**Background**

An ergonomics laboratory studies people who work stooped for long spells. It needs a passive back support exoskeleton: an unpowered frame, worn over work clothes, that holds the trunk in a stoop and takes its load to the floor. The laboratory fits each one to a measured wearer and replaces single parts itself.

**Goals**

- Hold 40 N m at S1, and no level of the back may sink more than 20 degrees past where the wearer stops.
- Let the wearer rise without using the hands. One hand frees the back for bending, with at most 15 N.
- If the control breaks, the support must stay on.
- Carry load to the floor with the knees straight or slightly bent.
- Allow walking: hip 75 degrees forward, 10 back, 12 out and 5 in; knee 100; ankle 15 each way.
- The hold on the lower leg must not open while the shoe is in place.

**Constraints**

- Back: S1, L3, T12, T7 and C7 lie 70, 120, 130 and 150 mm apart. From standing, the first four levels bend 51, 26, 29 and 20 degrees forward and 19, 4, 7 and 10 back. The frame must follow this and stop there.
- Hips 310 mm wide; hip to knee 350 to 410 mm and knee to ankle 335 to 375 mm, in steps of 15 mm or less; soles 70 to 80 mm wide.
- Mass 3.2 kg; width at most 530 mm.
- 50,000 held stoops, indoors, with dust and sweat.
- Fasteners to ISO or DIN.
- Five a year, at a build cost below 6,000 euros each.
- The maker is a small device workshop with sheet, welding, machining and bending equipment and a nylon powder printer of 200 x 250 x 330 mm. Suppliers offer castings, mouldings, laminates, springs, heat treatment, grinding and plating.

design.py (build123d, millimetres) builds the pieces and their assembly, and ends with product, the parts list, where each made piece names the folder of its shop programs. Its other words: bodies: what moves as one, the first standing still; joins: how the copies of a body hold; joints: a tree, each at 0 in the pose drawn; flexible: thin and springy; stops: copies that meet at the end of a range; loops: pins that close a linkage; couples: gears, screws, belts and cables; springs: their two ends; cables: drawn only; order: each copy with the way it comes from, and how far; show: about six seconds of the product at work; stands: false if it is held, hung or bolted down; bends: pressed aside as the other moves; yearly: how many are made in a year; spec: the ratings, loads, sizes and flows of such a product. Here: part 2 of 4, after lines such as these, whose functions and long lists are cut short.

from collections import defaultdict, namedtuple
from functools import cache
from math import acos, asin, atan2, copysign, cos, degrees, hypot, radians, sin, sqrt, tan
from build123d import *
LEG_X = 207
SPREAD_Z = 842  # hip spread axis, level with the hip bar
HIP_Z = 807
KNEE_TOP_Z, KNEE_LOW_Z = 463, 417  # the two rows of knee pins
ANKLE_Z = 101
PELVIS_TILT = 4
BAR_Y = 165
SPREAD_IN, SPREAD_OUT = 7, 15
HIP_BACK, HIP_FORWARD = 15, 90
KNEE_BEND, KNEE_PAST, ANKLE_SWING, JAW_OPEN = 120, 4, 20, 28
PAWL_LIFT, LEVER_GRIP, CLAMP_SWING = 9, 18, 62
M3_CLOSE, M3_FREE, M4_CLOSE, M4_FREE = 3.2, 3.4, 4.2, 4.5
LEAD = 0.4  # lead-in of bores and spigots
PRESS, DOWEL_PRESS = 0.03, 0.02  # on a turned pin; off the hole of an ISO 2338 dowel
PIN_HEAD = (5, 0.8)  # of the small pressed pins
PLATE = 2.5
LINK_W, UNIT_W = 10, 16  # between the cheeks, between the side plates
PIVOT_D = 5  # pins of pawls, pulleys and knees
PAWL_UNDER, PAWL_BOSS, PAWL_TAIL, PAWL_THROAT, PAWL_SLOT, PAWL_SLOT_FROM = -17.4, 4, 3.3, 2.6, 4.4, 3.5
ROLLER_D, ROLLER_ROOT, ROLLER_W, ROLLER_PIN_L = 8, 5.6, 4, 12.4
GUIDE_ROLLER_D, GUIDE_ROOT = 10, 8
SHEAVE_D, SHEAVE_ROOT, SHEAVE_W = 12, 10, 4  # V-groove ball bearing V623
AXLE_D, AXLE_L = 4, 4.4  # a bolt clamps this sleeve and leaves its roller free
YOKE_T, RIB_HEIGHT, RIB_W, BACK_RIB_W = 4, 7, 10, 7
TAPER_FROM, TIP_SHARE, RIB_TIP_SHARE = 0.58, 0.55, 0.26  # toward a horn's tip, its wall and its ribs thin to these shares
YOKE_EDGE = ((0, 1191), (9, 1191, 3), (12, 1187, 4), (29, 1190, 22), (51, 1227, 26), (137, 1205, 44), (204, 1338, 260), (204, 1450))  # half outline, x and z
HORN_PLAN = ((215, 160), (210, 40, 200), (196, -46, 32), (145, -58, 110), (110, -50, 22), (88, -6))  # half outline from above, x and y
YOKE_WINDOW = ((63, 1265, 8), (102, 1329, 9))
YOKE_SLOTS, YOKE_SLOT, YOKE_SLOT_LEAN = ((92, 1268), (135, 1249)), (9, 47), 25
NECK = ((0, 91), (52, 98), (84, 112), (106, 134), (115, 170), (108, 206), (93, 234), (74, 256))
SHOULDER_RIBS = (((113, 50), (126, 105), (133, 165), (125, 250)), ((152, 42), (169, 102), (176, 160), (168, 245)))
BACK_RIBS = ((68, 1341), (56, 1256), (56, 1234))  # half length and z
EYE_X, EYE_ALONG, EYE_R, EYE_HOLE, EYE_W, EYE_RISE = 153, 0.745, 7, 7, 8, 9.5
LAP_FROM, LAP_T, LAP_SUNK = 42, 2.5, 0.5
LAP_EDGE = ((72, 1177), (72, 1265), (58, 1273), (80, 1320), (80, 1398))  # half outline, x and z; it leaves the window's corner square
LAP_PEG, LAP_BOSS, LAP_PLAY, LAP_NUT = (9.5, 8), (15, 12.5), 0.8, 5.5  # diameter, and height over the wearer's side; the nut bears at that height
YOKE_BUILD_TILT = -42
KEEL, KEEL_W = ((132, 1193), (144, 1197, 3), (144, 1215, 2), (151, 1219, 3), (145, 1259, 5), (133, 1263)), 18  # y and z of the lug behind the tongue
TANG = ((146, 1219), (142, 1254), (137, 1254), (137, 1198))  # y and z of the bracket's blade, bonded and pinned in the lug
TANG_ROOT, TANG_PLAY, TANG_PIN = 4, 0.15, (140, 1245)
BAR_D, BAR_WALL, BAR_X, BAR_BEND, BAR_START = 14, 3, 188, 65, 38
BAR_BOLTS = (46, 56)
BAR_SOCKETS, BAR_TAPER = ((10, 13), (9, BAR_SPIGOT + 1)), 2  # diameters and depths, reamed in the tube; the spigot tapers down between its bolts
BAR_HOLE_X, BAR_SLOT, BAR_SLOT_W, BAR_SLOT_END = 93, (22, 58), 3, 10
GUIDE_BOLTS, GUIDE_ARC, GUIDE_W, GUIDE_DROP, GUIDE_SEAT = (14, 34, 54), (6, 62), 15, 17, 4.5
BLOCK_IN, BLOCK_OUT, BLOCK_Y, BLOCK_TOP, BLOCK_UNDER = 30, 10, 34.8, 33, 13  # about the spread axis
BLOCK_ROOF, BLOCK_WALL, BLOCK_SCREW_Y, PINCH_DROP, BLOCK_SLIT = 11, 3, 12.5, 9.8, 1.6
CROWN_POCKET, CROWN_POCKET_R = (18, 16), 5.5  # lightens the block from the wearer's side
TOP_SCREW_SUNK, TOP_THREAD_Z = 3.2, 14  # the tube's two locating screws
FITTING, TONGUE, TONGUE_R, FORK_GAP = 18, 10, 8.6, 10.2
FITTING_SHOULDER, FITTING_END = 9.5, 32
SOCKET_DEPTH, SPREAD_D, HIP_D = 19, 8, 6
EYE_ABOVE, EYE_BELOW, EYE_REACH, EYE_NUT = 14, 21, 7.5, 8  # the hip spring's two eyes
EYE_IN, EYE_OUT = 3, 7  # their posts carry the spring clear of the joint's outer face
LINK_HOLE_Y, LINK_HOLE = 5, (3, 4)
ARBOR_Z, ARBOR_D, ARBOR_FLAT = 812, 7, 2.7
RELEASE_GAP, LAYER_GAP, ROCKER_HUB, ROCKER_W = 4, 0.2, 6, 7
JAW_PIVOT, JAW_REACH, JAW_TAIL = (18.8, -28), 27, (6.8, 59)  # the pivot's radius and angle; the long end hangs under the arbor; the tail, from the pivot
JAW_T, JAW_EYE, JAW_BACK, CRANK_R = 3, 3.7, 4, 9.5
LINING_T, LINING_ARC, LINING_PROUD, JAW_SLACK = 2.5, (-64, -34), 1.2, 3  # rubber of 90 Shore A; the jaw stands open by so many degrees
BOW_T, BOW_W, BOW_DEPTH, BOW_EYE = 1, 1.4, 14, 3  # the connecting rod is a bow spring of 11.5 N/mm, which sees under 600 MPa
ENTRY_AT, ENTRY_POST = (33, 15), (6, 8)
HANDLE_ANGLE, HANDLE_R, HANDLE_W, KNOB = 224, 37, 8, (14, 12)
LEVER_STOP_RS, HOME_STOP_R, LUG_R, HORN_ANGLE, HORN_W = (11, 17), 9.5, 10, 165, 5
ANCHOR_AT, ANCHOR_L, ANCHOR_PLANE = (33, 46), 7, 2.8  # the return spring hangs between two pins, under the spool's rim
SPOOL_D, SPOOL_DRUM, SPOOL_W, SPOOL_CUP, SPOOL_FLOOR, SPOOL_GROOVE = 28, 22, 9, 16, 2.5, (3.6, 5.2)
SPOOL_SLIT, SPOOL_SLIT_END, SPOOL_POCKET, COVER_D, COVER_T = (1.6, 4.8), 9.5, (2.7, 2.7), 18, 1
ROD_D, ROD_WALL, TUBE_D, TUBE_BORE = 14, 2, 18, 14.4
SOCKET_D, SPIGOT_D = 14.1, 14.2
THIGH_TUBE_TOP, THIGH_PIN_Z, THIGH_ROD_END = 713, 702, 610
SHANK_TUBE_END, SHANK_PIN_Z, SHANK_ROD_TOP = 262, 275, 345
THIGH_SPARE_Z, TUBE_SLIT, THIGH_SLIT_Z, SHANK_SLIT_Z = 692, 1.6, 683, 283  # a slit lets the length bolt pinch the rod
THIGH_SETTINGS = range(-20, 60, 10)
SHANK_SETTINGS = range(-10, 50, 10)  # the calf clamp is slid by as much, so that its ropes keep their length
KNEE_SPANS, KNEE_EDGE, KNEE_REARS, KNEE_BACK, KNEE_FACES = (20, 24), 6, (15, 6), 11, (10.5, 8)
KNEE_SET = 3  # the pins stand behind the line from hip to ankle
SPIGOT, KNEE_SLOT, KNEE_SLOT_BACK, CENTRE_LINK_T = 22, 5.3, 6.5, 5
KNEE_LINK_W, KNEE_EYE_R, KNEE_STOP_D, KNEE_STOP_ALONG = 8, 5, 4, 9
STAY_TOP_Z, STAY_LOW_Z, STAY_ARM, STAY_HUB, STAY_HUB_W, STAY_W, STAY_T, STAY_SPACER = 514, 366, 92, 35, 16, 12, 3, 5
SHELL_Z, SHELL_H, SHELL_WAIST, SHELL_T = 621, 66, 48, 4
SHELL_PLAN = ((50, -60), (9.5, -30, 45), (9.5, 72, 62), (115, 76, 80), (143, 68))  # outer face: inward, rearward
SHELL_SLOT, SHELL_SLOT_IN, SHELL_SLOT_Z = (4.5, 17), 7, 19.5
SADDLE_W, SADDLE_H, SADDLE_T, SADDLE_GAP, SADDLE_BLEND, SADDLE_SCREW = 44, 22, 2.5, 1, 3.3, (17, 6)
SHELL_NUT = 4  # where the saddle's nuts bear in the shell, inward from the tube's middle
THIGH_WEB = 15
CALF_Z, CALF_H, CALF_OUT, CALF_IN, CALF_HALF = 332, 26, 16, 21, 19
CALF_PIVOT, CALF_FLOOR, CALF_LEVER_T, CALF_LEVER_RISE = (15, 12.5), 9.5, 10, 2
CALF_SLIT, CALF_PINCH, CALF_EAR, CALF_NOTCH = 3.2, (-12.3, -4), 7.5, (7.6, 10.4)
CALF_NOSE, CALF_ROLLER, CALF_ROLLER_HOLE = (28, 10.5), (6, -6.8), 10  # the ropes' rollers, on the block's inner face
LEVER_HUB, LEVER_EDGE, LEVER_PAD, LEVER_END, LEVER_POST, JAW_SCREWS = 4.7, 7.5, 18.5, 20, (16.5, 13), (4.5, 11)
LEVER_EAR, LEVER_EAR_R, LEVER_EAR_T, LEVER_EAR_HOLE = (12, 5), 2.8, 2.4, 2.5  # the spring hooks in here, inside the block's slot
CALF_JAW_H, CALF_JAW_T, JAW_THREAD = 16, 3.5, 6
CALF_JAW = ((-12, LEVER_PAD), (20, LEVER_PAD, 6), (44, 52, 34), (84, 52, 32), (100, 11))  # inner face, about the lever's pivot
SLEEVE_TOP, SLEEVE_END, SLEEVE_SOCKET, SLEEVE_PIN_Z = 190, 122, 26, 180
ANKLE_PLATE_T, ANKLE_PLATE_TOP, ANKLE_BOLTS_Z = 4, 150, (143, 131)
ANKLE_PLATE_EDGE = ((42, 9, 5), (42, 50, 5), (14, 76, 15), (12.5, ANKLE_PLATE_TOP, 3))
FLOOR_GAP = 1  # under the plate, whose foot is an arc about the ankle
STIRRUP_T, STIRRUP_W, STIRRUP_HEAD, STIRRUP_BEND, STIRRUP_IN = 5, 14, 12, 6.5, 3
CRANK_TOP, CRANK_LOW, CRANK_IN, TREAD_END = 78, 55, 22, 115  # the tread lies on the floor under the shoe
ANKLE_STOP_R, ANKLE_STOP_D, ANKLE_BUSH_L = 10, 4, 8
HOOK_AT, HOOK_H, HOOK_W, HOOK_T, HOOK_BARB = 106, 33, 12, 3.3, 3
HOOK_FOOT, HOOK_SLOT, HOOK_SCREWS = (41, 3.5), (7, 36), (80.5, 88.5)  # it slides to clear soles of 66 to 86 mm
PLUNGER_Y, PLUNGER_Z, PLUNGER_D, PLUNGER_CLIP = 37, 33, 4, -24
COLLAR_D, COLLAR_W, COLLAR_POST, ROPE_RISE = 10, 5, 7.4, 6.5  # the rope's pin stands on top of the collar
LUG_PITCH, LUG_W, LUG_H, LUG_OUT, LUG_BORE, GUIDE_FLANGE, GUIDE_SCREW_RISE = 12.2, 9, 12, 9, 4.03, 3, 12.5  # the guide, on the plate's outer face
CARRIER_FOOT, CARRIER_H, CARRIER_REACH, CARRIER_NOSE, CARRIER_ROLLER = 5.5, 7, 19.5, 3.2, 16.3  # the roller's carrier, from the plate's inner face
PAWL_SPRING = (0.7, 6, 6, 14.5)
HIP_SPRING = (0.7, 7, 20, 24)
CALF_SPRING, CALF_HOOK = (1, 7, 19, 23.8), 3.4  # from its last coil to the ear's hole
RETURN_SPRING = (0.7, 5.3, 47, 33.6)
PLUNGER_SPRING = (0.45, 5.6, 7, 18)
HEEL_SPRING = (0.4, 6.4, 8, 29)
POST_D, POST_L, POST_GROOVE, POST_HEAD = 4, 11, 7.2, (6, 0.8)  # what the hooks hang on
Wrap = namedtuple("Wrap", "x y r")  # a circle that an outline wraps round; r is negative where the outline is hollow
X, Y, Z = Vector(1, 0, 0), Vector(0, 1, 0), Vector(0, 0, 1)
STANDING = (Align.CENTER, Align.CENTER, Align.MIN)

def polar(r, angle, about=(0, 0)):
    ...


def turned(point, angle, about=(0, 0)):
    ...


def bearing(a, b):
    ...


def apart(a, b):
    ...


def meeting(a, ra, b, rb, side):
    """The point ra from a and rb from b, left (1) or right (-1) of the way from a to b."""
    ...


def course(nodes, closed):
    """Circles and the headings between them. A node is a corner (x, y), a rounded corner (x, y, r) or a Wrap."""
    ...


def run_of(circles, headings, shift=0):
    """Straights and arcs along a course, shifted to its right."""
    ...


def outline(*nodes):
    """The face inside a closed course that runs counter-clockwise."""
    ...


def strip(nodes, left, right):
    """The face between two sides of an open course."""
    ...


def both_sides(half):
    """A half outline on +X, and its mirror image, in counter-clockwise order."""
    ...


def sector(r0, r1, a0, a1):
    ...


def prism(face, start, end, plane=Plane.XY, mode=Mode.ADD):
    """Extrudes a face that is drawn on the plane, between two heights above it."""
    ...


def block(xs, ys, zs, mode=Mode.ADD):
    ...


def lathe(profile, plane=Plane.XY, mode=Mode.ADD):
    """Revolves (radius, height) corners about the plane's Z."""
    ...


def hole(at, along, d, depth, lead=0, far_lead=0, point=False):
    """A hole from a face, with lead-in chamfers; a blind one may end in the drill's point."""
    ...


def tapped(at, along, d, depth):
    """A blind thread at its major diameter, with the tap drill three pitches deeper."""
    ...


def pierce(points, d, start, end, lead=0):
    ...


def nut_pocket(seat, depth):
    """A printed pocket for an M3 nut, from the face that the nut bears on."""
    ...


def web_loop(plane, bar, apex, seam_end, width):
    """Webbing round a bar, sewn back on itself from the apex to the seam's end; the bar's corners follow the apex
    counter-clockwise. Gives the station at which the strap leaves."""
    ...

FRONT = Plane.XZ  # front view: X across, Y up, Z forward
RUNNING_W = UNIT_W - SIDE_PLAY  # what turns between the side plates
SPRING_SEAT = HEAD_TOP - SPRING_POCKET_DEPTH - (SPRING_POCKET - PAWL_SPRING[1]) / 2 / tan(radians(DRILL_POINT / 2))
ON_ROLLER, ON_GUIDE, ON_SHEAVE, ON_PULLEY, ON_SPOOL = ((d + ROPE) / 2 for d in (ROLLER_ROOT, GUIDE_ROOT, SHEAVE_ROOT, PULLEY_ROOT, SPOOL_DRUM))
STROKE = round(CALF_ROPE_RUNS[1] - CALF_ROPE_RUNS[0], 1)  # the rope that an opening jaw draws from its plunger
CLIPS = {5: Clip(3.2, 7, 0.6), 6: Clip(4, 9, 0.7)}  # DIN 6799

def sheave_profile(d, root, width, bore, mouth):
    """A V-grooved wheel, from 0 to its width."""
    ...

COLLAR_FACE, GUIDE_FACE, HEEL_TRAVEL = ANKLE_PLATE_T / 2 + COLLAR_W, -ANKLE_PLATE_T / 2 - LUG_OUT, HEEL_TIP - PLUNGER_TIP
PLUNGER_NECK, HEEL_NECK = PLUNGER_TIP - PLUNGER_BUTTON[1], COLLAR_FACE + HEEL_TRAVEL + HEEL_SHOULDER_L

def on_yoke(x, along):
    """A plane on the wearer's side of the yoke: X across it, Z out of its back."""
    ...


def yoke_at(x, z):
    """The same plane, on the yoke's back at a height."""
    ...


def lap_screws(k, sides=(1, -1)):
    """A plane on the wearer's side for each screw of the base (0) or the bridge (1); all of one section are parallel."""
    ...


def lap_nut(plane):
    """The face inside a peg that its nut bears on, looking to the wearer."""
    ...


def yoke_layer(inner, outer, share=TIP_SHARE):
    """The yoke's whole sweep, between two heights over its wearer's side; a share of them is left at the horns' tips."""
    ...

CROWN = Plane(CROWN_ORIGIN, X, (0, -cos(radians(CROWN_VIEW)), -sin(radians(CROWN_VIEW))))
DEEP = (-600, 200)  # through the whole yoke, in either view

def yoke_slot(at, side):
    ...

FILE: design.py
@cache
def yoke():
    raised, ribs = yoke_layer(YOKE_T - 1, YOKE_T + RIB_HEIGHT, RIB_TIP_SHARE), []
    for rib in SHOULDER_RIBS:
        for side in (1, -1):
            a, b = (Edge.make_spline([(side * x + shift, q) for x, q in rib]) for shift in (-RIB_W / 2, RIB_W / 2))
            face = Face(Wire([a, Edge.make_line(a @ 1, b @ 1), b, Edge.make_line(b @ 0, a @ 0)]))
            ribs.append(raised & prism(face, *DEEP, CROWN, Mode.PRIVATE))
    for x, z in BACK_RIBS:
        ribs.append(raised & prism(Face.make_rect(2 * x, BACK_RIB_W), -RIB_HEIGHT, 3 * RIB_HEIGHT, yoke_at(0, z), Mode.PRIVATE))
    with BuildPart() as shell:
        add(yoke_layer(YOKE_T - 1.5, YOKE_T + LAP_T))
        prism(outline(*both_sides(LAP_EDGE)), -BAR_Y, 0, FRONT, Mode.INTERSECT)
        add(yoke_layer(0, YOKE_T))
        prism(outline(*both_sides(YOKE_EDGE)[1:]), *DEEP, FRONT, Mode.INTERSECT)
        neck = Edge.make_spline([(-x, q) for x, q in NECK[:0:-1]] + list(NECK))
        prism(Face(Wire([neck, Edge.make_line(neck @ 1, neck @ 0)])), *DEEP, CROWN, Mode.SUBTRACT)
        prism(outline(*both_sides(YOKE_WINDOW)), -BAR_Y, 0, FRONT, Mode.SUBTRACT)
        for side in (1, -1):
            for at in YOKE_SLOTS:
                prism(yoke_slot(at, side) * Face.make_rect(*YOKE_SLOT), -BAR_Y, 0, FRONT, Mode.SUBTRACT)
            eye = on_yoke(side * EYE_X, EYE_ALONG)
            upright = Plane(eye.origin, eye.y_dir, -eye.x_dir if eye.y_dir.cross(eye.z_dir).dot(eye.x_dir) < 0 else eye.x_dir)
            prism(outline((-2 * EYE_R, 1.5), (2 * EYE_R, 1.5), Wrap(0, EYE_RISE, EYE_R)), -EYE_W / 2, EYE_W / 2, upright)
            hole(upright.from_local_coords((0, EYE_RISE, -EYE_W / 2)), upright.z_dir, EYE_HOLE, EYE_W)
        add(ribs)
        prism(outline(*both_sides(HORN_PLAN[::-1])), HIP_Z, 2 * HIP_Z, mode=Mode.INTERSECT)
        prism(outline(*KEEL), -KEEL_W / 2, KEEL_W / 2, Plane.YZ)
        mouth = [(TANG[3][0], LAP_EDGE[0][1]), (BAR_Y, LAP_EDGE[0][1]), polar(KEEL_W, -30, TANG[0])]
        socket = outline((TANG[0][0] + TANG_PLAY, TANG[0][1] + TANG_PLAY, TANG_ROOT), *(Wrap(*at, TANG_PLAY) for at in (*TANG[1:3], *mouth)))
        prism(socket, -LINK_W / 2 - TANG_PLAY, LINK_W / 2 + TANG_PLAY, Plane.YZ, Mode.SUBTRACT)
        hole((-KEEL_W / 2, *TANG_PIN), X, M3_FREE, KEEL_W)
    return shell.part


@cache
def yoke_sections():
    """Wing, base and bridge: the middle sections reach out over the wings' backs."""
    with BuildPart() as middle:
        add(yoke_layer(YOKE_T - LAP_SUNK, 5 * YOKE_T))
        prism(outline(*both_sides(LAP_EDGE)), -BAR_Y, 0, FRONT, Mode.INTERSECT)
        block((-LAP_FROM, LAP_FROM), (0, 2 * BAR_Y), (LAP_EDGE[0][1], LAP_EDGE[-1][1]))
    base, bridge = (yoke() & middle.part).solids().sort_by(Axis.Z)
    return (yoke() - middle.part).solids().sort_by(Axis.X)[-1], base, bridge


YOKE_BUILD = Pos(0, 60, 1310) * Rot(-YOKE_BUILD_TILT, 0, 0)  # the sections are drawn along the wing's chord, as they are printed


def lap_round(plane, d, low, high, mode=Mode.ADD):
    with Locations(YOKE_BUILD.inverse() * plane.offset(low).location):
        Cylinder(d / 2, high - low, align=STANDING, mode=mode)


def yoke_section(k):
    with BuildPart() as section:
        add(yoke_sections()[k].transform_shape(Matrix(YOKE_BUILD.inverse().wrapped.Transformation())))
    return section.part


def make_left_yoke_wing():
    with BuildPart() as wing:
        add(yoke_section(0))
        for plane in lap_screws(0, [1]) + lap_screws(1, [1]):
            lap_round(plane, LAP_PEG[0], YOKE_T / 2, LAP_PEG[1])
            lap_round(plane, M3_FREE, LAP_NUT - 1, LAP_PEG[1], Mode.SUBTRACT)
            nut_pocket(Plane(YOKE_BUILD.inverse() * lap_nut(plane).location), LAP_NUT + 1)
    return wing.part


def yoke_middle(k):
    """Its bosses go over the wings' pegs."""
    with BuildPart() as middle:
        add(yoke_section(k + 1))
        for plane in lap_screws(k):
            lap_round(plane, LAP_BOSS[0], YOKE_T + 1, LAP_BOSS[1])
            lap_round(plane, LAP_PEG[0] + LAP_PLAY, 0, LAP_PEG[1], Mode.SUBTRACT)
            lap_round(plane, M3_FREE, 0, LAP_BOSS[1], Mode.SUBTRACT)
    return middle.part


def make_right_yoke_wing():
    with BuildPart() as wing:
        add(mirror(make_left_yoke_wing(), Plane.YZ, mode=Mode.PRIVATE))
    return wing.part


def make_yoke_base():
    return yoke_middle(0)


def make_yoke_bridge():
    return yoke_middle(1)


# ---------------------------------------------------------------- Hip bar and hips
BEND_AT = (BAR_X - BAR_BEND, BAR_Y - BAR_BEND)
BAR_TO_LEG = LEG_X - BAR_X
BAR_SLOT_ENDS = [(BAR_X + BAR_D / 2 - BAR_WALL - 1 + BAR_SLOT_END, y) for y in (BAR_SLOT[0] + 7, BAR_SLOT[1] - 7)]
GUIDE_FLOOR = 3.2
GUIDE_ROLLER_Z = GUIDE_FLOOR - GUIDE_DROP + AXLE_L / 2


def make_hip_tube():
    """The left half of the bar; turned over, it is the right half."""
    with BuildPart() as tube:
        path = Wire(run_of(*course([(BAR_START, BAR_Y), (BAR_X, BAR_Y, BAR_BEND), (BAR_X, -BLOCK_Y / 2)], False)))
        with BuildSketch(Plane((BAR_START, BAR_Y, 0), z_dir=X)):
            Circle(BAR_D / 2)
            Circle(BAR_D / 2 - BAR_WALL, mode=Mode.SUBTRACT)
        sweep(path=path)
        for d, depth in BAR_SOCKETS:
            hole((BAR_START, BAR_Y, 0), X, d, depth, point=True)
        for x in BAR_BOLTS:
            hole((x, BAR_Y - BAR_D, 0), Y, M3_CLOSE, 2 * BAR_D)
        pierce([polar(BAR_BEND, 90 - a, BEND_AT) for a in GUIDE_BOLTS], M3_CLOSE, -BAR_D, BAR_D)
        pierce([(BAR_X, side * BLOCK_SCREW_Y) for side in (1, -1)], M3_CLOSE, -BAR_D, BAR_D)
        hole((BAR_HOLE_X, BAR_Y - BAR_D / 2, 0), Y, 3, BAR_D / 2)
        prism(outline(*(Wrap(*at, BAR_SLOT_END) for at in BAR_SLOT_ENDS)), -BAR_SLOT_W / 2, BAR_SLOT_W / 2, mode=Mode.SUBTRACT)
    return tube.part


def guide_half(low, high):
    """A cradle on the right bend, about the bend's centre."""
    with BuildPart() as cradle:
        prism(sector(BAR_BEND - GUIDE_W / 2, BAR_BEND + GUIDE_W / 2, 90 + GUIDE_ARC[0], 90 + GUIDE_ARC[1]), low, high)
        Torus(BAR_BEND, BAR_D / 2, mode=Mode.SUBTRACT)
        pierce([polar(BAR_BEND, 90 + a) for a in GUIDE_BOLTS], M3_FREE, low, high)
    return cradle.part


def make_rope_guide():
    with BuildPart() as guide:
        add(guide_half(-GUIDE_DROP, -GUIDE_SEAT))
        floor = GUIDE_FLOOR - GUIDE_DROP
        prism(sector(BAR_BEND - GUIDE_ROLLER_D / 2 - 0.6, BAR_BEND + GUIDE_W, 90, 180), floor, floor + AXLE_L, mode=Mode.SUBTRACT)
    return guide.part


def make_guide_cap():
    return guide_half(GUIDE_SEAT + 0.5, BAR_D / 2 + 1.5)


def make_hip_block():
    """About the spread axis, X outward."""
    half, gap = BLOCK_Y / 2, FITTING / 2 + 0.1
    with BuildPart() as hip:
        block((-BLOCK_IN, BLOCK_OUT), (-half, half), (-BLOCK_UNDER, BLOCK_TOP))
        pocket = outline((BLOCK_WALL - BLOCK_IN, -gap, 3.5), (BLOCK_OUT, -gap), (BLOCK_OUT, gap), (BLOCK_WALL - BLOCK_IN, gap, 3.5))
        prism(pocket, -BLOCK_UNDER, BLOCK_ROOF, mode=Mode.SUBTRACT)
        with BuildSketch(Plane.YZ.offset(-BLOCK_IN)):
            with Locations((0, (BLOCK_ROOF + BLOCK_TOP) / 2)):
                RectangleRounded(*CROWN_POCKET, CROWN_POCKET_R)
        extrude(amount=BLOCK_IN + BLOCK_OUT - BLOCK_WALL, mode=Mode.SUBTRACT)
        hole((-BAR_TO_LEG, -half, 0), Y, SOCKET_D, BLOCK_Y, LEAD, LEAD)
        hole((0, -half, 0), Y, SPREAD_D, BLOCK_Y, LEAD, LEAD)
        block((-BAR_TO_LEG - BLOCK_SLIT / 2, -BAR_TO_LEG + BLOCK_SLIT / 2), (-half, half), (-BLOCK_UNDER, 0), Mode.SUBTRACT)
        for y in (-BLOCK_SCREW_Y, BLOCK_SCREW_Y):
            hole((-BLOCK_IN, y, -PINCH_DROP), X, M3_CLOSE, BLOCK_IN + BLOCK_OUT)
            hole((-BLOCK_IN, y, 0), X, 3, BLOCK_IN - BAR_TO_LEG)
            hole((BLOCK_OUT, y, 0), -X, 3, BLOCK_OUT)
            hole((-BAR_TO_LEG, y, BLOCK_TOP), -Z, 6, TOP_SCREW_SUNK)
            hole((-BAR_TO_LEG, y, BLOCK_TOP), -Z, M3_CLOSE, BLOCK_TOP - TOP_THREAD_Z, point=True)
            hole((-BAR_TO_LEG, y, BLOCK_TOP), -Z, 3, BLOCK_TOP)
    return hip.part


HIP_DROP = SPREAD_Z - HIP_Z


def stop_height(reach, half, angle):
    """How high a square corner stands, so that it meets a roof after turning by the angle."""
    return (reach - half * sin(radians(angle))) / cos(radians(angle))


def make_hip_link():
    """Its toe stops inward swing on the hip tube, its outer corner stops outward swing on the block's roof."""
    half = FITTING / 2
    top = stop_height(BLOCK_ROOF, half, SPREAD_OUT)
    touch = polar(BAR_D / 2, -60, turned((-BAR_TO_LEG, 0), SPREAD_IN))
    tip, root = polar(-2, 30, touch), polar((-half - touch[0]) / cos(radians(30)), 30, touch)
    end = -HIP_DROP - half
    with BuildPart() as fork:
        prism(outline((half, end), (half, top), (-half, top, 8), (*root, 5.2), tip, (tip[0], tip[1] - 3), (-half, -18, 5.2), (-half, end)), -half, half, FRONT)
        prism(outline((half, BLOCK_ROOF), (-half, BLOCK_ROOF), Wrap(0, -HIP_DROP, half)), -BLOCK_IN, half, Plane.YZ, Mode.INTERSECT)
        block((-FORK_GAP / 2, FORK_GAP / 2), (-half, half), (end, half - HIP_DROP), Mode.SUBTRACT)
        hole((0, -half, 0), Y, SPREAD_D + 2, FITTING, LEAD, LEAD)
        hole((-half, 0, -HIP_DROP), X, HIP_D, FITTING, LEAD, LEAD)
        hole((0, -half, EYE_ABOVE - HIP_DROP), Y, M3_CLOSE, FITTING)
        hole((half, LINK_HOLE_Y, EYE_ABOVE - HIP_DROP), -X, *LINK_HOLE, point=True)
    return fork.part


def make_thigh_fitting():
    """In side view about the hip axis; its heel stops the leg behind, its front face stops it ahead."""
    half = FITTING / 2
    heel = stop_height(half, half, HIP_BACK)
    with BuildPart() as fitting:
        block((-half, half), (-FITTING_END, -FITTING_SHOULDER), (-half, half))
        prism(outline((-half, -FITTING_SHOULDER), (half, -FITTING_SHOULDER), (half, heel), Wrap(0, 0, TONGUE_R), (-half, 0)), -TONGUE / 2, TONGUE / 2)
        pierce([(0, 0)], HIP_D + 2, -TONGUE / 2, TONGUE / 2, LEAD)
        hole((0, -FITTING_END, 0), Y, SOCKET_D, SOCKET_DEPTH, LEAD)
        hole((-half, -EYE_BELOW, 0), X, M3_CLOSE, FITTING)
    return fitting.part


def make_spring_eye():
    """An eye nut, in side view; a spring post is pressed into its outer face."""
    half = EYE_NUT / 2
    with BuildPart() as eye:
        prism(outline((0, half), (0, -half), Wrap(EYE_REACH, 0, half)), -EYE_IN, EYE_OUT)
        pierce([(EYE_REACH, 0)], 3, -EYE_IN, EYE_OUT)
        hole((0, 0, 0), X, 3, EYE_REACH)
    return eye.part


# ---------------------------------------------------------------- Release, in side view about its arbor
CRANK_AT, KNOB_AT = (polar(r, HANDLE_ANGLE) for r in (CRANK_R, HANDLE_R))
JAW_AT, JAW_END = polar(*JAW_PIVOT), (0, -JAW_REACH)
TAIL_AT = polar(*JAW_TAIL, JAW_AT)
JAW_OPENED = Pos(JAW_AT) * Rot(0, 0, JAW_SLACK) * Pos(JAW_AT).inverse()


def beside(r, width):
    """The angle between an arm's middle and a 3 mm pin that touches its edge at radius r."""
    return degrees(asin((width + 3) / 2 / r))


HANDLE_ENDS = (HANDLE_ANGLE, HANDLE_ANGLE - LEVER_GRIP - CLAMP_SWING)
LEVER_STOPS = [polar(r, angle + side * beside(r, HANDLE_W)) for r, angle, side in zip(LEVER_STOP_RS, HANDLE_ENDS, (1, -1))]
HOME_STOP = polar(HOME_STOP_R, JAW_PIVOT[1] + beside(HOME_STOP_R, ROCKER_W))  # the return spring holds the rocker against this pin
LUG_AT = polar(LUG_R, HORN_ANGLE - LEVER_GRIP - beside(LUG_R, HORN_W))  # once the jaw is shut, the lever's horn drives the rocker by this pin
PLATE_BOLTS = [(y, SPREAD_Z - ARBOR_Z - drop) for drop in (PINCH_DROP, 0) for y in (-BLOCK_SCREW_Y, BLOCK_SCREW_Y)]


def make_release_plate():
    top, half = SPREAD_Z - ARBOR_Z + 5, BLOCK_Y / 2
    with BuildPart() as plate:
        foot = [(-half, 15, 8), Wrap(*LEVER_STOPS[0], 3.6), Wrap(*HOME_STOP, 3.6), (half, 10.5, 5)]
        prism(outline((-half, top, 3), *foot, Wrap(*ENTRY_AT, 4.5), Wrap(*ANCHOR_AT, 3.6), (half, top, 8)), 0, PLATE)
        pierce([(0, 0), ENTRY_AT, *PLATE_BOLTS], M3_FREE, 0, PLATE)
        pierce([ANCHOR_AT], 3, 0, PLATE)
        pierce([*LEVER_STOPS, HOME_STOP], 3 - DOWEL_PRESS, 0, PLATE)
    return plate.part


def make_release_lever():
    with BuildPart() as lever:
        Cylinder(ARBOR_D, PLATE, align=STANDING)
        for end, width in ((KNOB_AT, HANDLE_W), (polar(LUG_R + 1, HORN_ANGLE), HORN_W)):
            prism(outline(Wrap(0, 0, width / 2), Wrap(*end, width / 2)), 0, PLATE)
        pierce([(0, 0)], ARBOR_D, 0, PLATE)
        pierce([CRANK_AT], 3, 0, PLATE)
        pierce([KNOB_AT], M3_FREE, 0, PLATE)
    return lever.part


def make_clamp_rocker():
    with BuildPart() as rocker:
        Cylinder(ROCKER_HUB, PLATE, align=STANDING)
        for end in (LUG_AT, JAW_AT):
            prism(outline(Wrap(0, 0, ROCKER_W / 2), Wrap(*end, ROCKER_W / 2)), 0, PLATE)
        pierce([(0, 0)], ARBOR_D, 0, PLATE)
        pierce([LUG_AT], 3 - DOWEL_PRESS, 0, PLATE)
        pierce([JAW_AT], 3.1, 0, PLATE)
    return rocker.part


def lining_face():
    return JAW_OPENED * sector(SPOOL_D / 2, SPOOL_D / 2 + LINING_T, *LINING_ARC)


def make_clamp_jaw():
    """Drawn open. The rod pulls its long end and presses its lining on the spool's rim; the return spring pulls its tail."""
    back = Wrap(*polar(JAW_PIVOT[0], sum(LINING_ARC) / 2), JAW_BACK)
    toe = [turned(polar(SPOOL_D / 2 + r, LINING_ARC[0]), JAW_SLACK, JAW_AT) for r in (0, LINING_T)]
    with BuildPart() as jaw:
        prism(outline(Wrap(*JAW_END, JAW_EYE), back, Wrap(*TAIL_AT, JAW_EYE), (SPOOL_D / 2 - 2, TAIL_AT[1]), *toe), 0, JAW_T)
        with Locations(JAW_OPENED):
            Cylinder(SPOOL_D / 2 + LINING_PROUD, JAW_T, align=STANDING, mode=Mode.SUBTRACT)
        prism(lining_face(), 0, JAW_T, mode=Mode.SUBTRACT)
        pierce([JAW_AT, JAW_END, TAIL_AT], 3, 0, JAW_T)
    return jaw.part


def make_jaw_lining():
    with BuildPart() as lining:
        prism(lining_face(), 0, JAW_T)
    return lining.part


def make_connecting_rod():
    r, way = apart(CRANK_AT, JAW_END) / 2, bearing(CRANK_AT, JAW_END)
    crown = polar(BOW_DEPTH - r, way - 90, polar(r, way, CRANK_AT))
    with BuildPart() as rod:
        prism(strip([CRANK_AT, Wrap(*crown, r), JAW_END], BOW_W / 2, BOW_W / 2), 0, BOW_T)
        with Locations(CRANK_AT, JAW_END):
            Cylinder(BOW_EYE, BOW_T, align=STANDING)
        pierce([CRANK_AT, JAW_END], 3.1, 0, BOW_T)
    return rod.part


def make_spool_cover():
    with BuildPart() as cover:
        Cylinder(COVER_D / 2, COVER_T, align=STANDING)
        pierce([(0, 0)], M3_FREE, 0, COVER_T)
    return cover.part


# ---------------------------------------------------------------- Leg tubes, at their heights in the leg
THIGH_ROD_TOP, THIGH_TUBE_END, SHANK_TUBE_TOP = HIP_Z - FITTING_END + SOCKET_DEPTH, KNEE_TOP_Z + KNEE_BACK, KNEE_LOW_Z - KNEE_BACK
SHANK_ROD_END = SLEEVE_TOP - SLEEVE_SOCKET
Tube = namedtuple("Tube", "d bore low high holes stay slit", defaults=(None, None))
TUBES = {
    "thigh rod": Tube(ROD_D, ROD_D - 2 * ROD_WALL, THIGH_ROD_END, THIGH_ROD_TOP, [HIP_Z - EYE_BELOW, *(THIGH_PIN_Z - step for step in THIGH_SETTINGS)]),
    "thigh tube": Tube(TUBE_D, TUBE_BORE, THIGH_TUBE_END, THIGH_TUBE_TOP, [THIGH_TUBE_END + SPIGOT / 2, THIGH_PIN_Z, THIGH_SPARE_Z], STAY_TOP_Z, (THIGH_SLIT_Z, THIGH_TUBE_TOP)),
    "shank tube": Tube(TUBE_D, TUBE_BORE, SHANK_TUBE_END, SHANK_TUBE_TOP, [SHANK_TUBE_TOP - SPIGOT / 2, SHANK_PIN_Z], STAY_LOW_Z, (SHANK_SLIT_Z, SHANK_TUBE_END)),
    "shank rod": Tube(ROD_D, ROD_D - 2 * ROD_WALL, SHANK_ROD_END, SHANK_ROD_TOP, [SLEEVE_PIN_Z, *(SHANK_PIN_Z + step for step in SHANK_SETTINGS)]),
}


def leg_tube(name):
    """X is inward. The first hole fixes it to its fitting, the others set the length."""
    size = TUBES[name]
    with BuildPart() as tube:
        with BuildSketch(Plane.XY.offset(size.low)):
            Circle(size.d / 2)
            Circle(size.bore / 2, mode=Mode.SUBTRACT)
        extrude(amount=size.high - size.low)
        for z in size.holes:
            hole((0, -size.d, z), Y, M3_CLOSE, 2 * size.d)
        if size.stay:
            hole((-size.d, 0, size.stay), X, 4.1, 2 * size.d)
        if size.slit:
            block((-size.d, 0), (-TUBE_SLIT / 2, TUBE_SLIT / 2), size.slit, Mode.SUBTRACT)
            hole((-size.d, 0, size.slit[0]), X, 3, size.d)
    return tube.part


def make_thigh_rod():
    return leg_tube("thigh rod")


def make_thigh_tube():
    return leg_tube("thigh tube")


def make_shank_tube():
    return leg_tube("shank tube")


def make_shank_rod():
    return leg_tube("shank rod")


# ---------------------------------------------------------------- Knee: a crossed four-bar, in side view
TOP_FRONT, TOP_REAR = ((KNEE_SET + side * KNEE_SPANS[0] / 2, KNEE_TOP_Z) for side in (-1, 1))
LOW_FRONT, LOW_REAR = ((KNEE_SET + side * KNEE_SPANS[1] / 2, KNEE_LOW_Z) for side in (-1, 1))
KNEE_LINK_L = apart(TOP_FRONT, LOW_REAR)


def shank_pins(swing):
    """The shank's front and rear pin once the side links have swung rearward."""
    rear = turned(LOW_REAR, swing, TOP_FRONT)
    return meeting(TOP_REAR, KNEE_LINK_L, rear, KNEE_SPANS[1], -1), rear

def link_swing(bend):
    low, high = -10, 70
    for _ in range(30):
        middle = (low + high) / 2
        low, high = (middle, high) if bearing(*shank_pins(middle)) < bend else (low, middle)
    return low


# Both stops are in the upper block, against which the centre link turns one way throughout. On the straight stop
# the knee's centre lies 14 mm behind the line from hip to ankle, so load holds it there
KNEE_SWINGS = [link_swing(bend) for bend in (-KNEE_PAST, KNEE_BEND)]
STOP_OFF = (KNEE_LINK_W + KNEE_STOP_D) / 2
STOP_WAYS = [bearing(TOP_REAR, shank_pins(swing)[0]) for swing in KNEE_SWINGS]
KNEE_STOPS = [polar(STOP_OFF, way + side, polar(KNEE_STOP_ALONG, way, TOP_REAR)) for way, side in zip(STOP_WAYS, (-90, 90))]


def knee_block(k, pins, way):
    """way: 1 where the spigot points up."""
    z, front, rear, half = pins[0][1], pins[0][0] - KNEE_EDGE, pins[1][0] + KNEE_REARS[k], RUNNING_W / 2
    back, face = z + way * KNEE_BACK, z - way * KNEE_FACES[k]
    with BuildPart() as end:
        prism(outline(*[(front, face, 5), (rear, face, 5 if k else 10), (rear, back, 1.5), (front, back, 1.5)][::way]), -half, half)
        block((front, rear), (face, z + way * KNEE_SLOT_BACK), (-KNEE_SLOT / 2, KNEE_SLOT / 2), Mode.SUBTRACT)
        lathe([(0, 0), (SPIGOT_D / 2, 0), (SPIGOT_D / 2, SPIGOT - 0.8), (SPIGOT_D / 2 - 0.8, SPIGOT), (0, SPIGOT)], Plane((0, back, 0), z_dir=Y * way))
        pierce([pins[k]], PIVOT_D, -half, half, LEAD)
        pierce([pins[1 - k]], PIVOT_D - DOWEL_PRESS, -half, half, LEAD)
        pierce(KNEE_STOPS * (k == 0), KNEE_STOP_D - DOWEL_PRESS, -half, half)
        hole((-ROD_D, back + way * SPIGOT / 2, 0), X, M3_CLOSE, 2 * ROD_D)
    return end.part


def make_upper_knee_block():
    return knee_block(0, (TOP_FRONT, TOP_REAR), 1)


def make_lower_knee_block():
    return knee_block(1, (LOW_FRONT, LOW_REAR), -1)


def knee_link(thickness, bore):
    ends = [(0, 0), (KNEE_LINK_L, 0)]
    with BuildPart() as bar:
        with BuildSketch():
            with Locations((KNEE_LINK_L / 2, 0)):
                Rectangle(KNEE_LINK_L, KNEE_LINK_W)
            with Locations(*ends):
                Circle(KNEE_EYE_R)
        extrude(amount=thickness)
        pierce(ends, bore, 0, thickness)
    return bar.part


def make_knee_side_link():
    return knee_link(PLATE, PIVOT_D)


def make_knee_centre_link():
    return knee_link(CENTRE_LINK_T, PIVOT_D + 0.03)


# ---------------------------------------------------------------- Thigh shell: X inward from the tube, Z from its middle
SHELL_CIRCLES, SHELL_HEADINGS = course(SHELL_PLAN, False)
SHELL_ENDS = [(polar(SHELL_SLOT_IN, SHELL_HEADINGS[0], SHELL_PLAN[0]), SHELL_HEADINGS[0]), (polar(-SHELL_SLOT_IN, SHELL_HEADINGS[-1], SHELL_PLAN[-1]), SHELL_HEADINGS[-1])]
SADDLE_SCREWS = [(y * SADDLE_SCREW[0], z * SADDLE_SCREW[1]) for y in (1, -1) for z in (1, -1)]


def make_thigh_shell():
    high, waist = SHELL_H / 2, SHELL_WAIST / 2
    with BuildPart() as shell:
        prism(strip(SHELL_PLAN, 0, SHELL_T), -high, high)
        for side in (1, -1):
            dip = outline((-58, high + 1), (-58, high), (0, waist - 2.5, 80), (58, high), (58, high + 1))
            prism(Rot(0, 0, 90 - 90 * side) * dip, 0, 60, Plane.YZ, Mode.SUBTRACT)
        seat = outline((SADDLE_GAP / 2, -SADDLE_W / 2), (SHELL_PLAN[1][0] + 3.5, -SADDLE_W / 2), (SHELL_PLAN[1][0] + 1.5, 0), (SHELL_PLAN[1][0] + 2, SADDLE_W / 2), (SADDLE_GAP / 2, SADDLE_W / 2))
        prism(seat, -SADDLE_H / 2, SADDLE_H / 2)
        Cylinder(TUBE_D / 2, SHELL_H, mode=Mode.SUBTRACT)
        for y, z in SADDLE_SCREWS:
            hole((SADDLE_GAP / 2, y, z), X, M3_FREE, SHELL_NUT)
            nut_pocket(Plane((SHELL_NUT, y, z), z_dir=X), 3 * SHELL_T)
        for at, heading in SHELL_ENDS:
            with Locations(*(Pos(*at, side * SHELL_SLOT_Z) * Rot(0, 0, heading) for side in (1, -1))):
                Box(SHELL_SLOT[0], 4 * SHELL_T, SHELL_SLOT[1], mode=Mode.SUBTRACT)
    return shell.part


def make_saddle():
    r, face = TUBE_D / 2, -SADDLE_GAP / 2
    back = face - SADDLE_T
    with BuildPart() as saddle:
        root = sqrt((r + SADDLE_T + SADDLE_BLEND) ** 2 - (back - SADDLE_BLEND) ** 2) + 0.01
        blends = [Wrap(back - SADDLE_BLEND, side * root, -SADDLE_BLEND) for side in (1, -1)]
        prism(outline((face, -SADDLE_W / 2), (face, SADDLE_W / 2), (back, SADDLE_W / 2), blends[0], Wrap(0, 0, r + SADDLE_T), blends[1], (back, -SADDLE_W / 2)), -SADDLE_H / 2, SADDLE_H / 2)
        Cylinder(r, SADDLE_H, mode=Mode.SUBTRACT)
        for y, z in SADDLE_SCREWS:
            hole((back, y, z), X, M3_FREE, SADDLE_T)
    return saddle.part


# ---------------------------------------------------------------- Calf clamp: X inward from the tube
def make_calf_block():
    high = CALF_H / 2
    with BuildPart() as clamp:
        block((-CALF_OUT, CALF_IN), (-CALF_HALF, CALF_HALF), (-high, high))
        fillet(clamp.edges().filter_by(Axis.Z), 1.5)
        corners = [Wrap(CALF_IN - 1.5, side * (CALF_HALF - 1.5), 1.5) for side in (-1, 1)]
        prism(outline(corners[0], (CALF_NOSE[0], -CALF_NOSE[1], 1.5), (*CALF_NOSE, 1.5), corners[1]), -high, high)
        gap = CALF_LEVER_T / 2 + 0.2
        block((CALF_FLOOR + 0.5, CALF_NOSE[0]), (-CALF_HALF, CALF_HALF), (CALF_LEVER_RISE - gap, CALF_LEVER_RISE + gap), Mode.SUBTRACT)
        pierce([(0, 0)], TUBE_D + 0.05, -high, high, LEAD)
        block((-CALF_OUT, 0), (-CALF_SLIT / 2, CALF_SLIT / 2), (-high, high), Mode.SUBTRACT)
        for side, d in ((-1, M4_CLOSE), (1, 4)):
            ends = [(side * y, CALF_PINCH[1] + way * CALF_NOTCH[1] / 2) for y, way in ((CALF_HALF, 1), (CALF_EAR, 1), (CALF_EAR, -1), (CALF_HALF, -1))]
            prism(outline(*[ends[0], (*ends[1], 1.6), (*ends[2], 1.6), ends[3]][::side]), -CALF_OUT, CALF_NOTCH[0] - CALF_OUT, Plane.YZ, Mode.SUBTRACT)
            hole((CALF_PINCH[0], 0, CALF_PINCH[1]), Y * side, d, CALF_EAR)
            hole((CALF_PIVOT[0], side * CALF_PIVOT[1], high), -Z, 4.1, high)
            hole((CALF_PIVOT[0], side * CALF_PIVOT[1], 0), -Z, 4, high)
            hole((CALF_NOSE[0], side * CALF_ROLLER[0], CALF_ROLLER[1]), -X, 3, CALF_ROLLER_HOLE, point=True)
    return clamp.part


def make_calf_lever():
    """About its pivot; its tail stops it shut and its shoulder stops it open, both on the slot's floor."""
    floor = CALF_FLOOR + 0.5 - CALF_PIVOT[0]
    shoulder = turned((floor, CALF_HALF - CALF_PIVOT[1]), -JAW_OPEN)
    half, hub = CALF_LEVER_T / 2, Wrap(0, 0, LEVER_HUB)
    with BuildPart() as lever:
        arm = [(5.5, LEVER_EDGE, 3.2), (LEVER_END, LEVER_EDGE, 3), (LEVER_END, LEVER_PAD), (2, LEVER_PAD)]
        prism(outline((floor, -9.5), (-1, -9.5, 1.5), hub, *arm, shoulder, hub), -half, half)
        ear = [(LEVER_HUB + 0.5, LEVER_EAR[1] - LEVER_EAR_R, 1.6), Wrap(*LEVER_EAR, LEVER_EAR_R), (LEVER_EAR[0] + LEVER_EAR_R, LEVER_EDGE, 1.6), (LEVER_POST[0], LEVER_EDGE), LEVER_POST]
        prism(outline(hub, *ear), -LEVER_EAR_T / 2, LEVER_EAR_T / 2)
        pierce([(0, 0)], M4_CLOSE, -half, half, LEAD)
        pierce([LEVER_POST], 3, -half, half)
        pierce([LEVER_EAR], LEVER_EAR_HOLE, -half, half)
        for x in JAW_SCREWS:
            tapped((x, LEVER_PAD, 0), -Y, 3, JAW_THREAD)
    return lever.part


def make_calf_jaw():
    """In its lever's coordinates."""
    with BuildPart() as jaw:
        prism(strip(CALF_JAW, CALF_JAW_T, 0), -CALF_JAW_H / 2, CALF_JAW_H / 2)
        for x in JAW_SCREWS:
            hole((x, LEVER_PAD, 0), Y, M3_FREE, CALF_JAW_T)
    return jaw.part


# ---------------------------------------------------------------- Ankle and foot
ANKLE_STOP_AT = (0, ANKLE_Z - ANKLE_STOP_R)
STIRRUP_PATH = ((STIRRUP_IN, ANKLE_Z + STIRRUP_HEAD), (STIRRUP_IN, CRANK_TOP - 2, STIRRUP_BEND + STIRRUP_T), (CRANK_IN, CRANK_LOW, STIRRUP_BEND),
                (CRANK_IN, 0, STIRRUP_BEND + STIRRUP_T), (TREAD_END, 0))  # its outer face: inward, up
STIRRUP_NECK = 83
GUIDE_Y, LUGS = PLUNGER_Y - LUG_PITCH / 2, (-LUG_PITCH / 2, LUG_PITCH / 2)
GUIDE_SCREWS = [(side * GUIDE_Y + y, PLUNGER_Z + GUIDE_SCREW_RISE) for side in (-1, 1) for y in LUGS]
CARRIER_W, ROLLER_RISE = LUG_PITCH - ROLLER_W - 0.2, ROPE_RISE + ON_ROLLER  # the roller stands over the plunger
ANKLE_ROLLER = (ANKLE_PLATE_T / 2 + CARRIER_ROLLER, PLUNGER_Z + ROLLER_RISE)


def make_ankle_plate():
    """In side view, at its height in the leg."""
    half = ANKLE_PLATE_T / 2
    with BuildPart() as plate:
        prism(outline(Wrap(0, ANKLE_Z, ANKLE_Z - FLOOR_GAP), *both_sides(ANKLE_PLATE_EDGE)), -half, half)
        pierce([(0, ANKLE_Z)], HIP_D, -half, half)
        pierce([ANKLE_STOP_AT], ANKLE_STOP_D - DOWEL_PRESS, -half, half)
        pierce([(0, z) for z in ANKLE_BOLTS_Z], M3_CLOSE, -half, half)
        pierce([(y, PLUNGER_Z) for y in (-PLUNGER_Y, PLUNGER_Y)], M4_FREE, -half, half)
        pierce(GUIDE_SCREWS, M3_FREE, -half, half)
    return plate.part


def stirrup_face(end):
    """The stirrup seen from the side, down to a height; also its flat blank."""
    half = STIRRUP_W / 2
    with BuildSketch() as face:
        add(outline((-half, end), (half, end), (half, STIRRUP_NECK), Wrap(0, ANKLE_Z, STIRRUP_HEAD), (-half, STIRRUP_NECK)))
        with Locations((0, ANKLE_Z)):
            SlotArc(Edge.make_three_point_arc(*(polar(ANKLE_STOP_R, -90 + a * (ANKLE_SWING - 0.6)) for a in (-1, 0, 1))), ANKLE_STOP_D + 0.2, mode=Mode.SUBTRACT)
    return face.face()


def make_stirrup():
    with BuildPart() as stirrup:
        prism(strip(STIRRUP_PATH, STIRRUP_T, 0), -STIRRUP_HEAD, STIRRUP_HEAD, FRONT)
        prism(stirrup_face(0), 0, TREAD_END, Plane.YZ, Mode.INTERSECT)
        hole((STIRRUP_IN, 0, ANKLE_Z), X, HIP_D + 2, STIRRUP_T)
        pierce([(x, 0) for x in HOOK_SCREWS], 3, 0, STIRRUP_T)
    return stirrup.part


def make_sole_hook():
    """In front view, from the face that the sole bears on; the barb's slope lets the sole in, and the foot lies under the shoe's arch."""
    half, (reach, thick) = HOOK_W / 2, HOOK_FOOT
    with BuildPart() as hook:
        barb = [(HOOK_T, HOOK_H, 1), (-1, HOOK_H, 1), (-HOOK_BARB, HOOK_H - 10, 1), (0, HOOK_H - 17, 5)]
        prism(outline((-reach, 0), (HOOK_T, 0), *barb, (0, thick, 2.7), (-reach, thick, 1)), -half, half)
        prism(outline(*(Wrap(-x, 0, M3_FREE / 2) for x in HOOK_SLOT)), -thick, 0, FRONT, Mode.SUBTRACT)
    return hook.part


def make_plunger_guide():
    """Seen from outside, Z off the plate. It serves either end of either plate: the plunger runs in the lug nearer the plate's edge."""
    half = (LUG_PITCH + LUG_W) / 2
    with BuildPart() as guide:
        ears = [Wrap(x, GUIDE_SCREW_RISE, LUG_W / 2) for x in LUGS]
        prism(outline((-half, -LUG_H / 2), (half, -LUG_H / 2), *ears[::-1]), 0, GUIDE_FLANGE)
        with Locations(*((x, 0) for x in LUGS)):
            Box(LUG_W, LUG_H, LUG_OUT, align=STANDING)
        pierce([(x, 0) for x in LUGS], LUG_BORE, 0, LUG_OUT)
        pierce([(x, GUIDE_SCREW_RISE) for x in LUGS], M3_FREE, 0, GUIDE_FLANGE)
    return guide.part


def make_roller_carrier():
    """X inward from the plate, Z up from the plunger's axis. It takes the guide's screws, and its nose ends the collar's stroke."""
    low, high = GUIDE_SCREW_RISE - CARRIER_H / 2, GUIDE_SCREW_RISE + CARRIER_H / 2
    wide, narrow = (LUG_PITCH + CARRIER_H) / 2, CARRIER_W / 2
    with BuildPart() as carrier:
        prism(Rot(0, 0, -90) * outline(*both_sides([(wide, 0), (wide, CARRIER_FOOT, 1), (narrow, CARRIER_FOOT, 2.6), (narrow, CARRIER_REACH)])), low, high)
        block((COLLAR_W + STROKE, CARRIER_REACH), (-narrow, narrow), (CARRIER_NOSE, low))
        hole((CARRIER_ROLLER, -narrow, ROLLER_RISE), Y, 3, CARRIER_W)
        for y in LUGS:
            hole((0, y, GUIDE_SCREW_RISE), X, 3, 2 * CARRIER_FOOT)
    return carrier.part


# ---------------------------------------------------------------- Coil springs, as tubes of their fitted length
HIP_EYES = (turned((FITTING / 2 + EYE_REACH, HIP_Z + EYE_ABOVE), PELVIS_TILT, (0, HIP_Z)), (FITTING / 2 + EYE_REACH, HIP_Z - EYE_BELOW))
FITTED = {
    "pawl": PAWL_UNDER - SPRING_SEAT,
    "hip": apart(*HIP_EYES) - POST_D,
    "calf": 2 * (CALF_PIVOT[1] + LEVER_EAR[1] - CALF_HOOK),
    "plunger": GUIDE_FACE - PLUNGER_CLIP,
    "heel": HEEL_NECK - COLLAR_FACE,
    "return": apart(TAIL_AT, ANCHOR_AT) - PIN_HEAD[0] - 0.2,
}


def coil(size, length):
    with BuildPart() as spring:
        Cylinder(size[1] / 2, length, align=STANDING)
        Cylinder(size[1] / 2 - size[0], length, align=STANDING, mode=Mode.SUBTRACT)
    return spring.part


def make_pawl_spring():
    return coil(PAWL_SPRING, FITTED["pawl"])


def make_hip_spring():
    return coil(HIP_SPRING, FITTED["hip"])


def make_calf_spring():
    return coil(CALF_SPRING, FITTED["calf"])


def make_plunger_spring():
    return coil(PLUNGER_SPRING, FITTED["plunger"])


def make_heel_spring():
    return coil(HEEL_SPRING, FITTED["heel"])


def make_return_spring():
    return coil(RETURN_SPRING, FITTED["return"])


# ---------------------------------------------------------------- Bought pieces
CAP_HEADS, BUTTON_HEAD = {3: (5.5, 3), 4: (7, 4)}, (5.7, 1.65)  # ISO 4762, ISO 7380 M3
NUTS = {3: (5.5, 2.4), 4: (7, 3.2), 6: (10, 5.2)}  # ISO 4032
SOCKETS = {3: 2.5, 4: 3}
WASHERS, SHOULDER_L = {3: (3.2, 7, 0.5), 6: (6.4, 12, 1.6)}, 35  # ISO 7089; ISO 7379 8 x 35, 0.2 longer than the hip block
Buckle = namedtuple("Buckle", "web width height socket plug bar slot plug_slots")
THIGH_BUCKLE = Buckle(THIGH_WEB, 20.5, 7, 22.5, 12.5, 2.3, 2.8, 1)
PRONG_T = 4.2
SPIRAL_T, SPIRAL_W, SPIRAL_STEP, SPIRAL_HALVES = 0.15, 4, 0.4, 11


def screw(d, length, head, socket):
    """head: its (radius, height) corners, from the shank up to the rim of its top."""
    with BuildPart() as piece:
        lathe([(0, -length), (0.39 * d, -length), (d / 2, 0.12 * d - length), *head, (0, head[-1][1])])
        with BuildSketch(Plane.XY.offset(head[-1][1])):
            RegularPolygon(socket / 2, 6, major_radius=False)
        extrude(amount=-socket / 2, mode=Mode.SUBTRACT)
    return piece.part


def make_cap_screw(d, length):
    r, k = CAP_HEADS[d][0] / 2, CAP_HEADS[d][1]
    return screw(d, length, [(d / 2, 0), (r, 0), (r, 0.9 * k), (r - 0.1 * k, k)], SOCKETS[d])


def make_button_screw(length):
    r, k = BUTTON_HEAD[0] / 2, BUTTON_HEAD[1]
    return screw(3, length, [(1.5, 0), (r, 0), (r, 0.25), (r - 0.25, 0.66), (1.2, k)], 2)


def make_shoulder_screw():
    with BuildPart() as piece:
        lathe([(0, -11), (2.4, -11), (3, -10.4), (3, -2.6), (2.3, -2.6), (2.3, 0), (3.75, 0), (SPREAD_D / 2, 0.25), (SPREAD_D / 2, SHOULDER_L),
               (6.5, SHOULDER_L), (6.5, SHOULDER_L + 5), (6, SHOULDER_L + 5.5), (0, SHOULDER_L + 5.5)])
        with BuildSketch(Plane.XY.offset(SHOULDER_L + 5.5)):
            RegularPolygon(2, 6, major_radius=False)
        extrude(amount=-3.3, mode=Mode.SUBTRACT)
    return piece.part


def make_nut(d, collar=0):
    flats, height = NUTS[d]
    with BuildPart() as nut:
        with BuildSketch():
            RegularPolygon(flats / 2, 6, major_radius=False)
        extrude(amount=height)
        corner, edge = flats / sqrt(3) + 0.01, 0.12 * height
        lathe([(d / 2, 0), (flats / 2 - 0.01, 0), (corner, edge), (corner, height - edge), (flats / 2 - 0.01, height), (d / 2, height)], mode=Mode.INTERSECT)
        if collar:
            lathe([(d / 2, height), (0.47 * flats, height), (0.4 * flats, height + collar), (d / 2, height + collar)])
    return nut.part


def make_sleeve(bore, outside, low, high):
    """Spacers, ferrules and wrapped bushes."""
    with BuildPart() as sleeve:
        lathe([(bore / 2, low), (outside / 2, low), (outside / 2, high), (bore / 2, high)])
    return sleeve.part


def make_washer(bore, outside, thickness):
    return make_sleeve(bore, outside, 0, thickness)


def make_sheave():
    with BuildPart() as sheave:
        lathe(sheave_profile(SHEAVE_D, SHEAVE_ROOT, SHEAVE_W, 3, 2.8))
    return sheave.part


def make_flanged_bush():
    r = HIP_D / 2
    with BuildPart() as bush:
        lathe([(r, 1 - ANKLE_BUSH_L), (r + 0.7, 1 - ANKLE_BUSH_L), (r + 1, 1.5 - ANKLE_BUSH_L), (r + 1, 0), (r + 3, 0), (r + 3, 1), (r, 1)])
    return bush.part


def make_dowel(d, length):
    with BuildPart() as dowel:
        Cylinder(d / 2, length, align=STANDING)
        chamfer(dowel.edges().filter_by(GeomType.CIRCLE), d / 10)
    return dowel.part


def make_e_clip(d):
    size = CLIPS[d]
    with BuildPart() as clip:
        lathe([(size.groove / 2, 0), (size.outside / 2, 0), (size.outside / 2, size.thickness), (size.groove / 2, size.thickness)])
        block((0, size.outside), (-0.42 * size.groove, 0.42 * size.groove), (0, size.thickness), Mode.SUBTRACT)
    return clip.part


def make_spiral_spring():
    """In the spool's coordinates: a D-shaped eye on the arbor's flat, and a hook in the spool's slit."""
    r, top = ARBOR_D / 2, SPOOL_W - 0.5
    eye = degrees(acos(ARBOR_FLAT / r))
    outer = r + SPIRAL_STEP * (SPIRAL_HALVES - 1)
    with BuildPart() as spring:
        block((ARBOR_FLAT, ARBOR_FLAT + SPIRAL_T), (-r * sin(radians(eye)), r * sin(radians(eye)) + 0.1), (top - SPIRAL_W, top))
        for n in range(SPIRAL_HALVES):
            inner = r + SPIRAL_STEP * n
            prism(Pos(SPIRAL_STEP * (n % 2), 0) * sector(inner, inner + SPIRAL_T, 180 * n or eye - 2, 180 * (n + 1)), top - SPIRAL_W, top)
        block((-SPOOL_SLIT_END, -outer), (SPOOL_SLIT[0] / 2 - SPIRAL_T, SPOOL_SLIT[0] / 2), (top - SPIRAL_W, top))
        mirror(about=Plane.XZ, mode=Mode.REPLACE)
    return spring.part


def stay_half(hub, rise):
    """One arm of the friction stay with its half of the hub; X runs to the eye, Z away from the leg."""
    r, half = STAY_HUB / 2, STAY_W / 2
    edge = [(r - 3, rise), (r + 2, rise), (STAY_ARM - half - 2, 0), (STAY_ARM + half, 0)]
    with BuildPart() as arm:
        prism(strip([edge[0], (*edge[1], 10), (*edge[2], 10), edge[3]], STAY_T, 0), -half, half, FRONT)
        prism(outline((0, -half), Wrap(STAY_ARM, 0, half), (0, half)), 0, STAY_HUB_W, mode=Mode.INTERSECT)
        prism(Pos(0, STAY_T - 1) * strip([(r + 6, rise - 0.5), (STAY_ARM - half - 6, 0.5)], 3, 0), -half / 2, half / 2, FRONT, Mode.SUBTRACT)  # pressed channel
        lathe(hub)
        pierce([(STAY_ARM, 0)], M4_CLOSE, 0, STAY_T)
    return arm.part


def make_upper_stay_arm():
    r, mid = STAY_HUB / 2, STAY_HUB_W / 2
    with BuildPart() as arm:
        add(stay_half([(0, mid), (r, mid), (r, STAY_HUB_W, 2.5), (7, STAY_HUB_W), (7, STAY_HUB_W - 2), (5.5, STAY_HUB_W - 2), (5.5, STAY_HUB_W, 1), (0, STAY_HUB_W)], mid))
        with BuildSketch(Plane.XY.offset(STAY_HUB_W)):
            RegularPolygon(2, 6, major_radius=False)  # sets the friction
        extrude(amount=-3, mode=Mode.SUBTRACT)
    return arm.part


def make_lower_stay_arm():
    r, mid = STAY_HUB / 2, STAY_HUB_W / 2
    return stay_half([(0, 0), (r, 0, 2.5), (r, mid), (0, mid)], mid - STAY_T - 0.2)


def buckle_half(size, length, slots):
    """The slotted end of either half, from the joint along X."""
    side, top, taper = size.width / 2, size.height / 2, length - size.width / 2
    with BuildPart() as half:
        prism(outline((0, -side), (length, -side, side / 5), (length, side, side / 5), (0, side)), -top, top)
        prism(outline((0, -top), (taper, -top), (length, -1.5), (length, 1.5), (taper, top), (0, top)), -size.width, size.width, FRONT, Mode.INTERSECT)
        for n in range(slots):
            end = length - size.bar - n * (size.bar + size.slot)
            block((end - size.slot, end), (-size.web / 2 - 0.5, size.web / 2 + 0.5), (-top, top), Mode.SUBTRACT)
    return half.part


def make_buckle_socket(size):
    k, hollow = size.width / THIGH_BUCKLE.width, PRONG_T / 2 + 0.2
    with BuildPart() as socket:
        add(buckle_half(size, size.socket, 1))
        with BuildSketch():
            with Locations((9 * k, 0.62 * size.width), (9 * k, -0.62 * size.width)):  # bays where fingers reach the prongs
                Ellipse(5 * k, 5.5 * k)
        extrude(amount=size.height, both=True, mode=Mode.SUBTRACT)
        block((0, 14.5 * k), (-8.6 * k, 8.6 * k), (-hollow, hollow), Mode.SUBTRACT)
        block((4 * k, 14 * k), (-size.width, size.width), (-hollow, hollow), Mode.SUBTRACT)
    return socket.part


def make_buckle_plug(size):
    k, half = size.width / THIGH_BUCKLE.width, PRONG_T / 2
    prong = [(1, 6.6), (1, 8.4), (-4.1, 8.4), (-4.1, THIGH_BUCKLE.width / 2), (-9, 9.6), (-14, 5), (-14, 3.5), (-9, 6.6)]
    with BuildPart() as plug:
        add(buckle_half(size, size.plug, size.plug_slots))
        for side in (1, -1):
            prism(outline(*[(x * k, side * y * k) for x, y in prong][::side]), -half, half)
        block((-11 * k, 1), (-1.2 * k, 1.2 * k), (-half, half))
    return plug.part


def web_eye(buckle, size, way, seam=4):
    """Webbing sewn round the end bar of the plug (1) or socket (-1); gives the station at which the strap leaves."""
    end = size.plug if way > 0 else size.socket
    bar = [(end + 0.1, 1.6), (end - size.bar, 2.1), (end - size.bar, -2.1), (end + 0.1, -1.6)]
    at, _, heading = web_loop(Plane(buckle.origin, buckle.x_dir * way, buckle.y_dir), bar, (end + 4, 0), (end + 4 + seam, 0), size.web)
    return at, buckle.y_dir, heading


# Each shoulder has two straps. One is sewn to a sleeve on the bar between the yoke's slots and runs over the shoulder beneath the horn;
# the other is looped through the outer slot and comes forward under the arm. Hook-and-loop tape joins them where they overlap
STRAP_X = ((113.5, 0.225), (121, 0.27), (128, 0.315), (135, 0.365), (142, 0.425), (148, 0.49), (153, 0.56), (156, 0.63), (157, 0.7), (156, 0.77), (154, 0.84), (152, 0.9), (150, 0.96))  # x, and the share of the way to the horn's tip
STRAP_BOW, STRAP_BOW_R, STRAP_LAP = Plane((148, -2, 1318), Y, X), 75, (185, 235)  # under the arm, and the angles between which the straps overlap
MIDDLE_BAR, SIDE_BAR = (-19.3, 19.3), (4.3, 25)  # from the middle of the bar and of the outer slot
SIDE_SEAM, WEB_ROOM = (19, -10), (1, 0.2)


def bar_plane(x, z):
    """Across a bar beside the slots: X outward, Y rearward."""
    seat, along = yoke_at(x, z), Vector(sin(radians(YOKE_SLOT_LEAN)), 0, cos(radians(YOKE_SLOT_LEAN)))
    along -= seat.z_dir * along.dot(seat.z_dir)
    return Plane(seat.origin, seat.z_dir.cross(along), along)
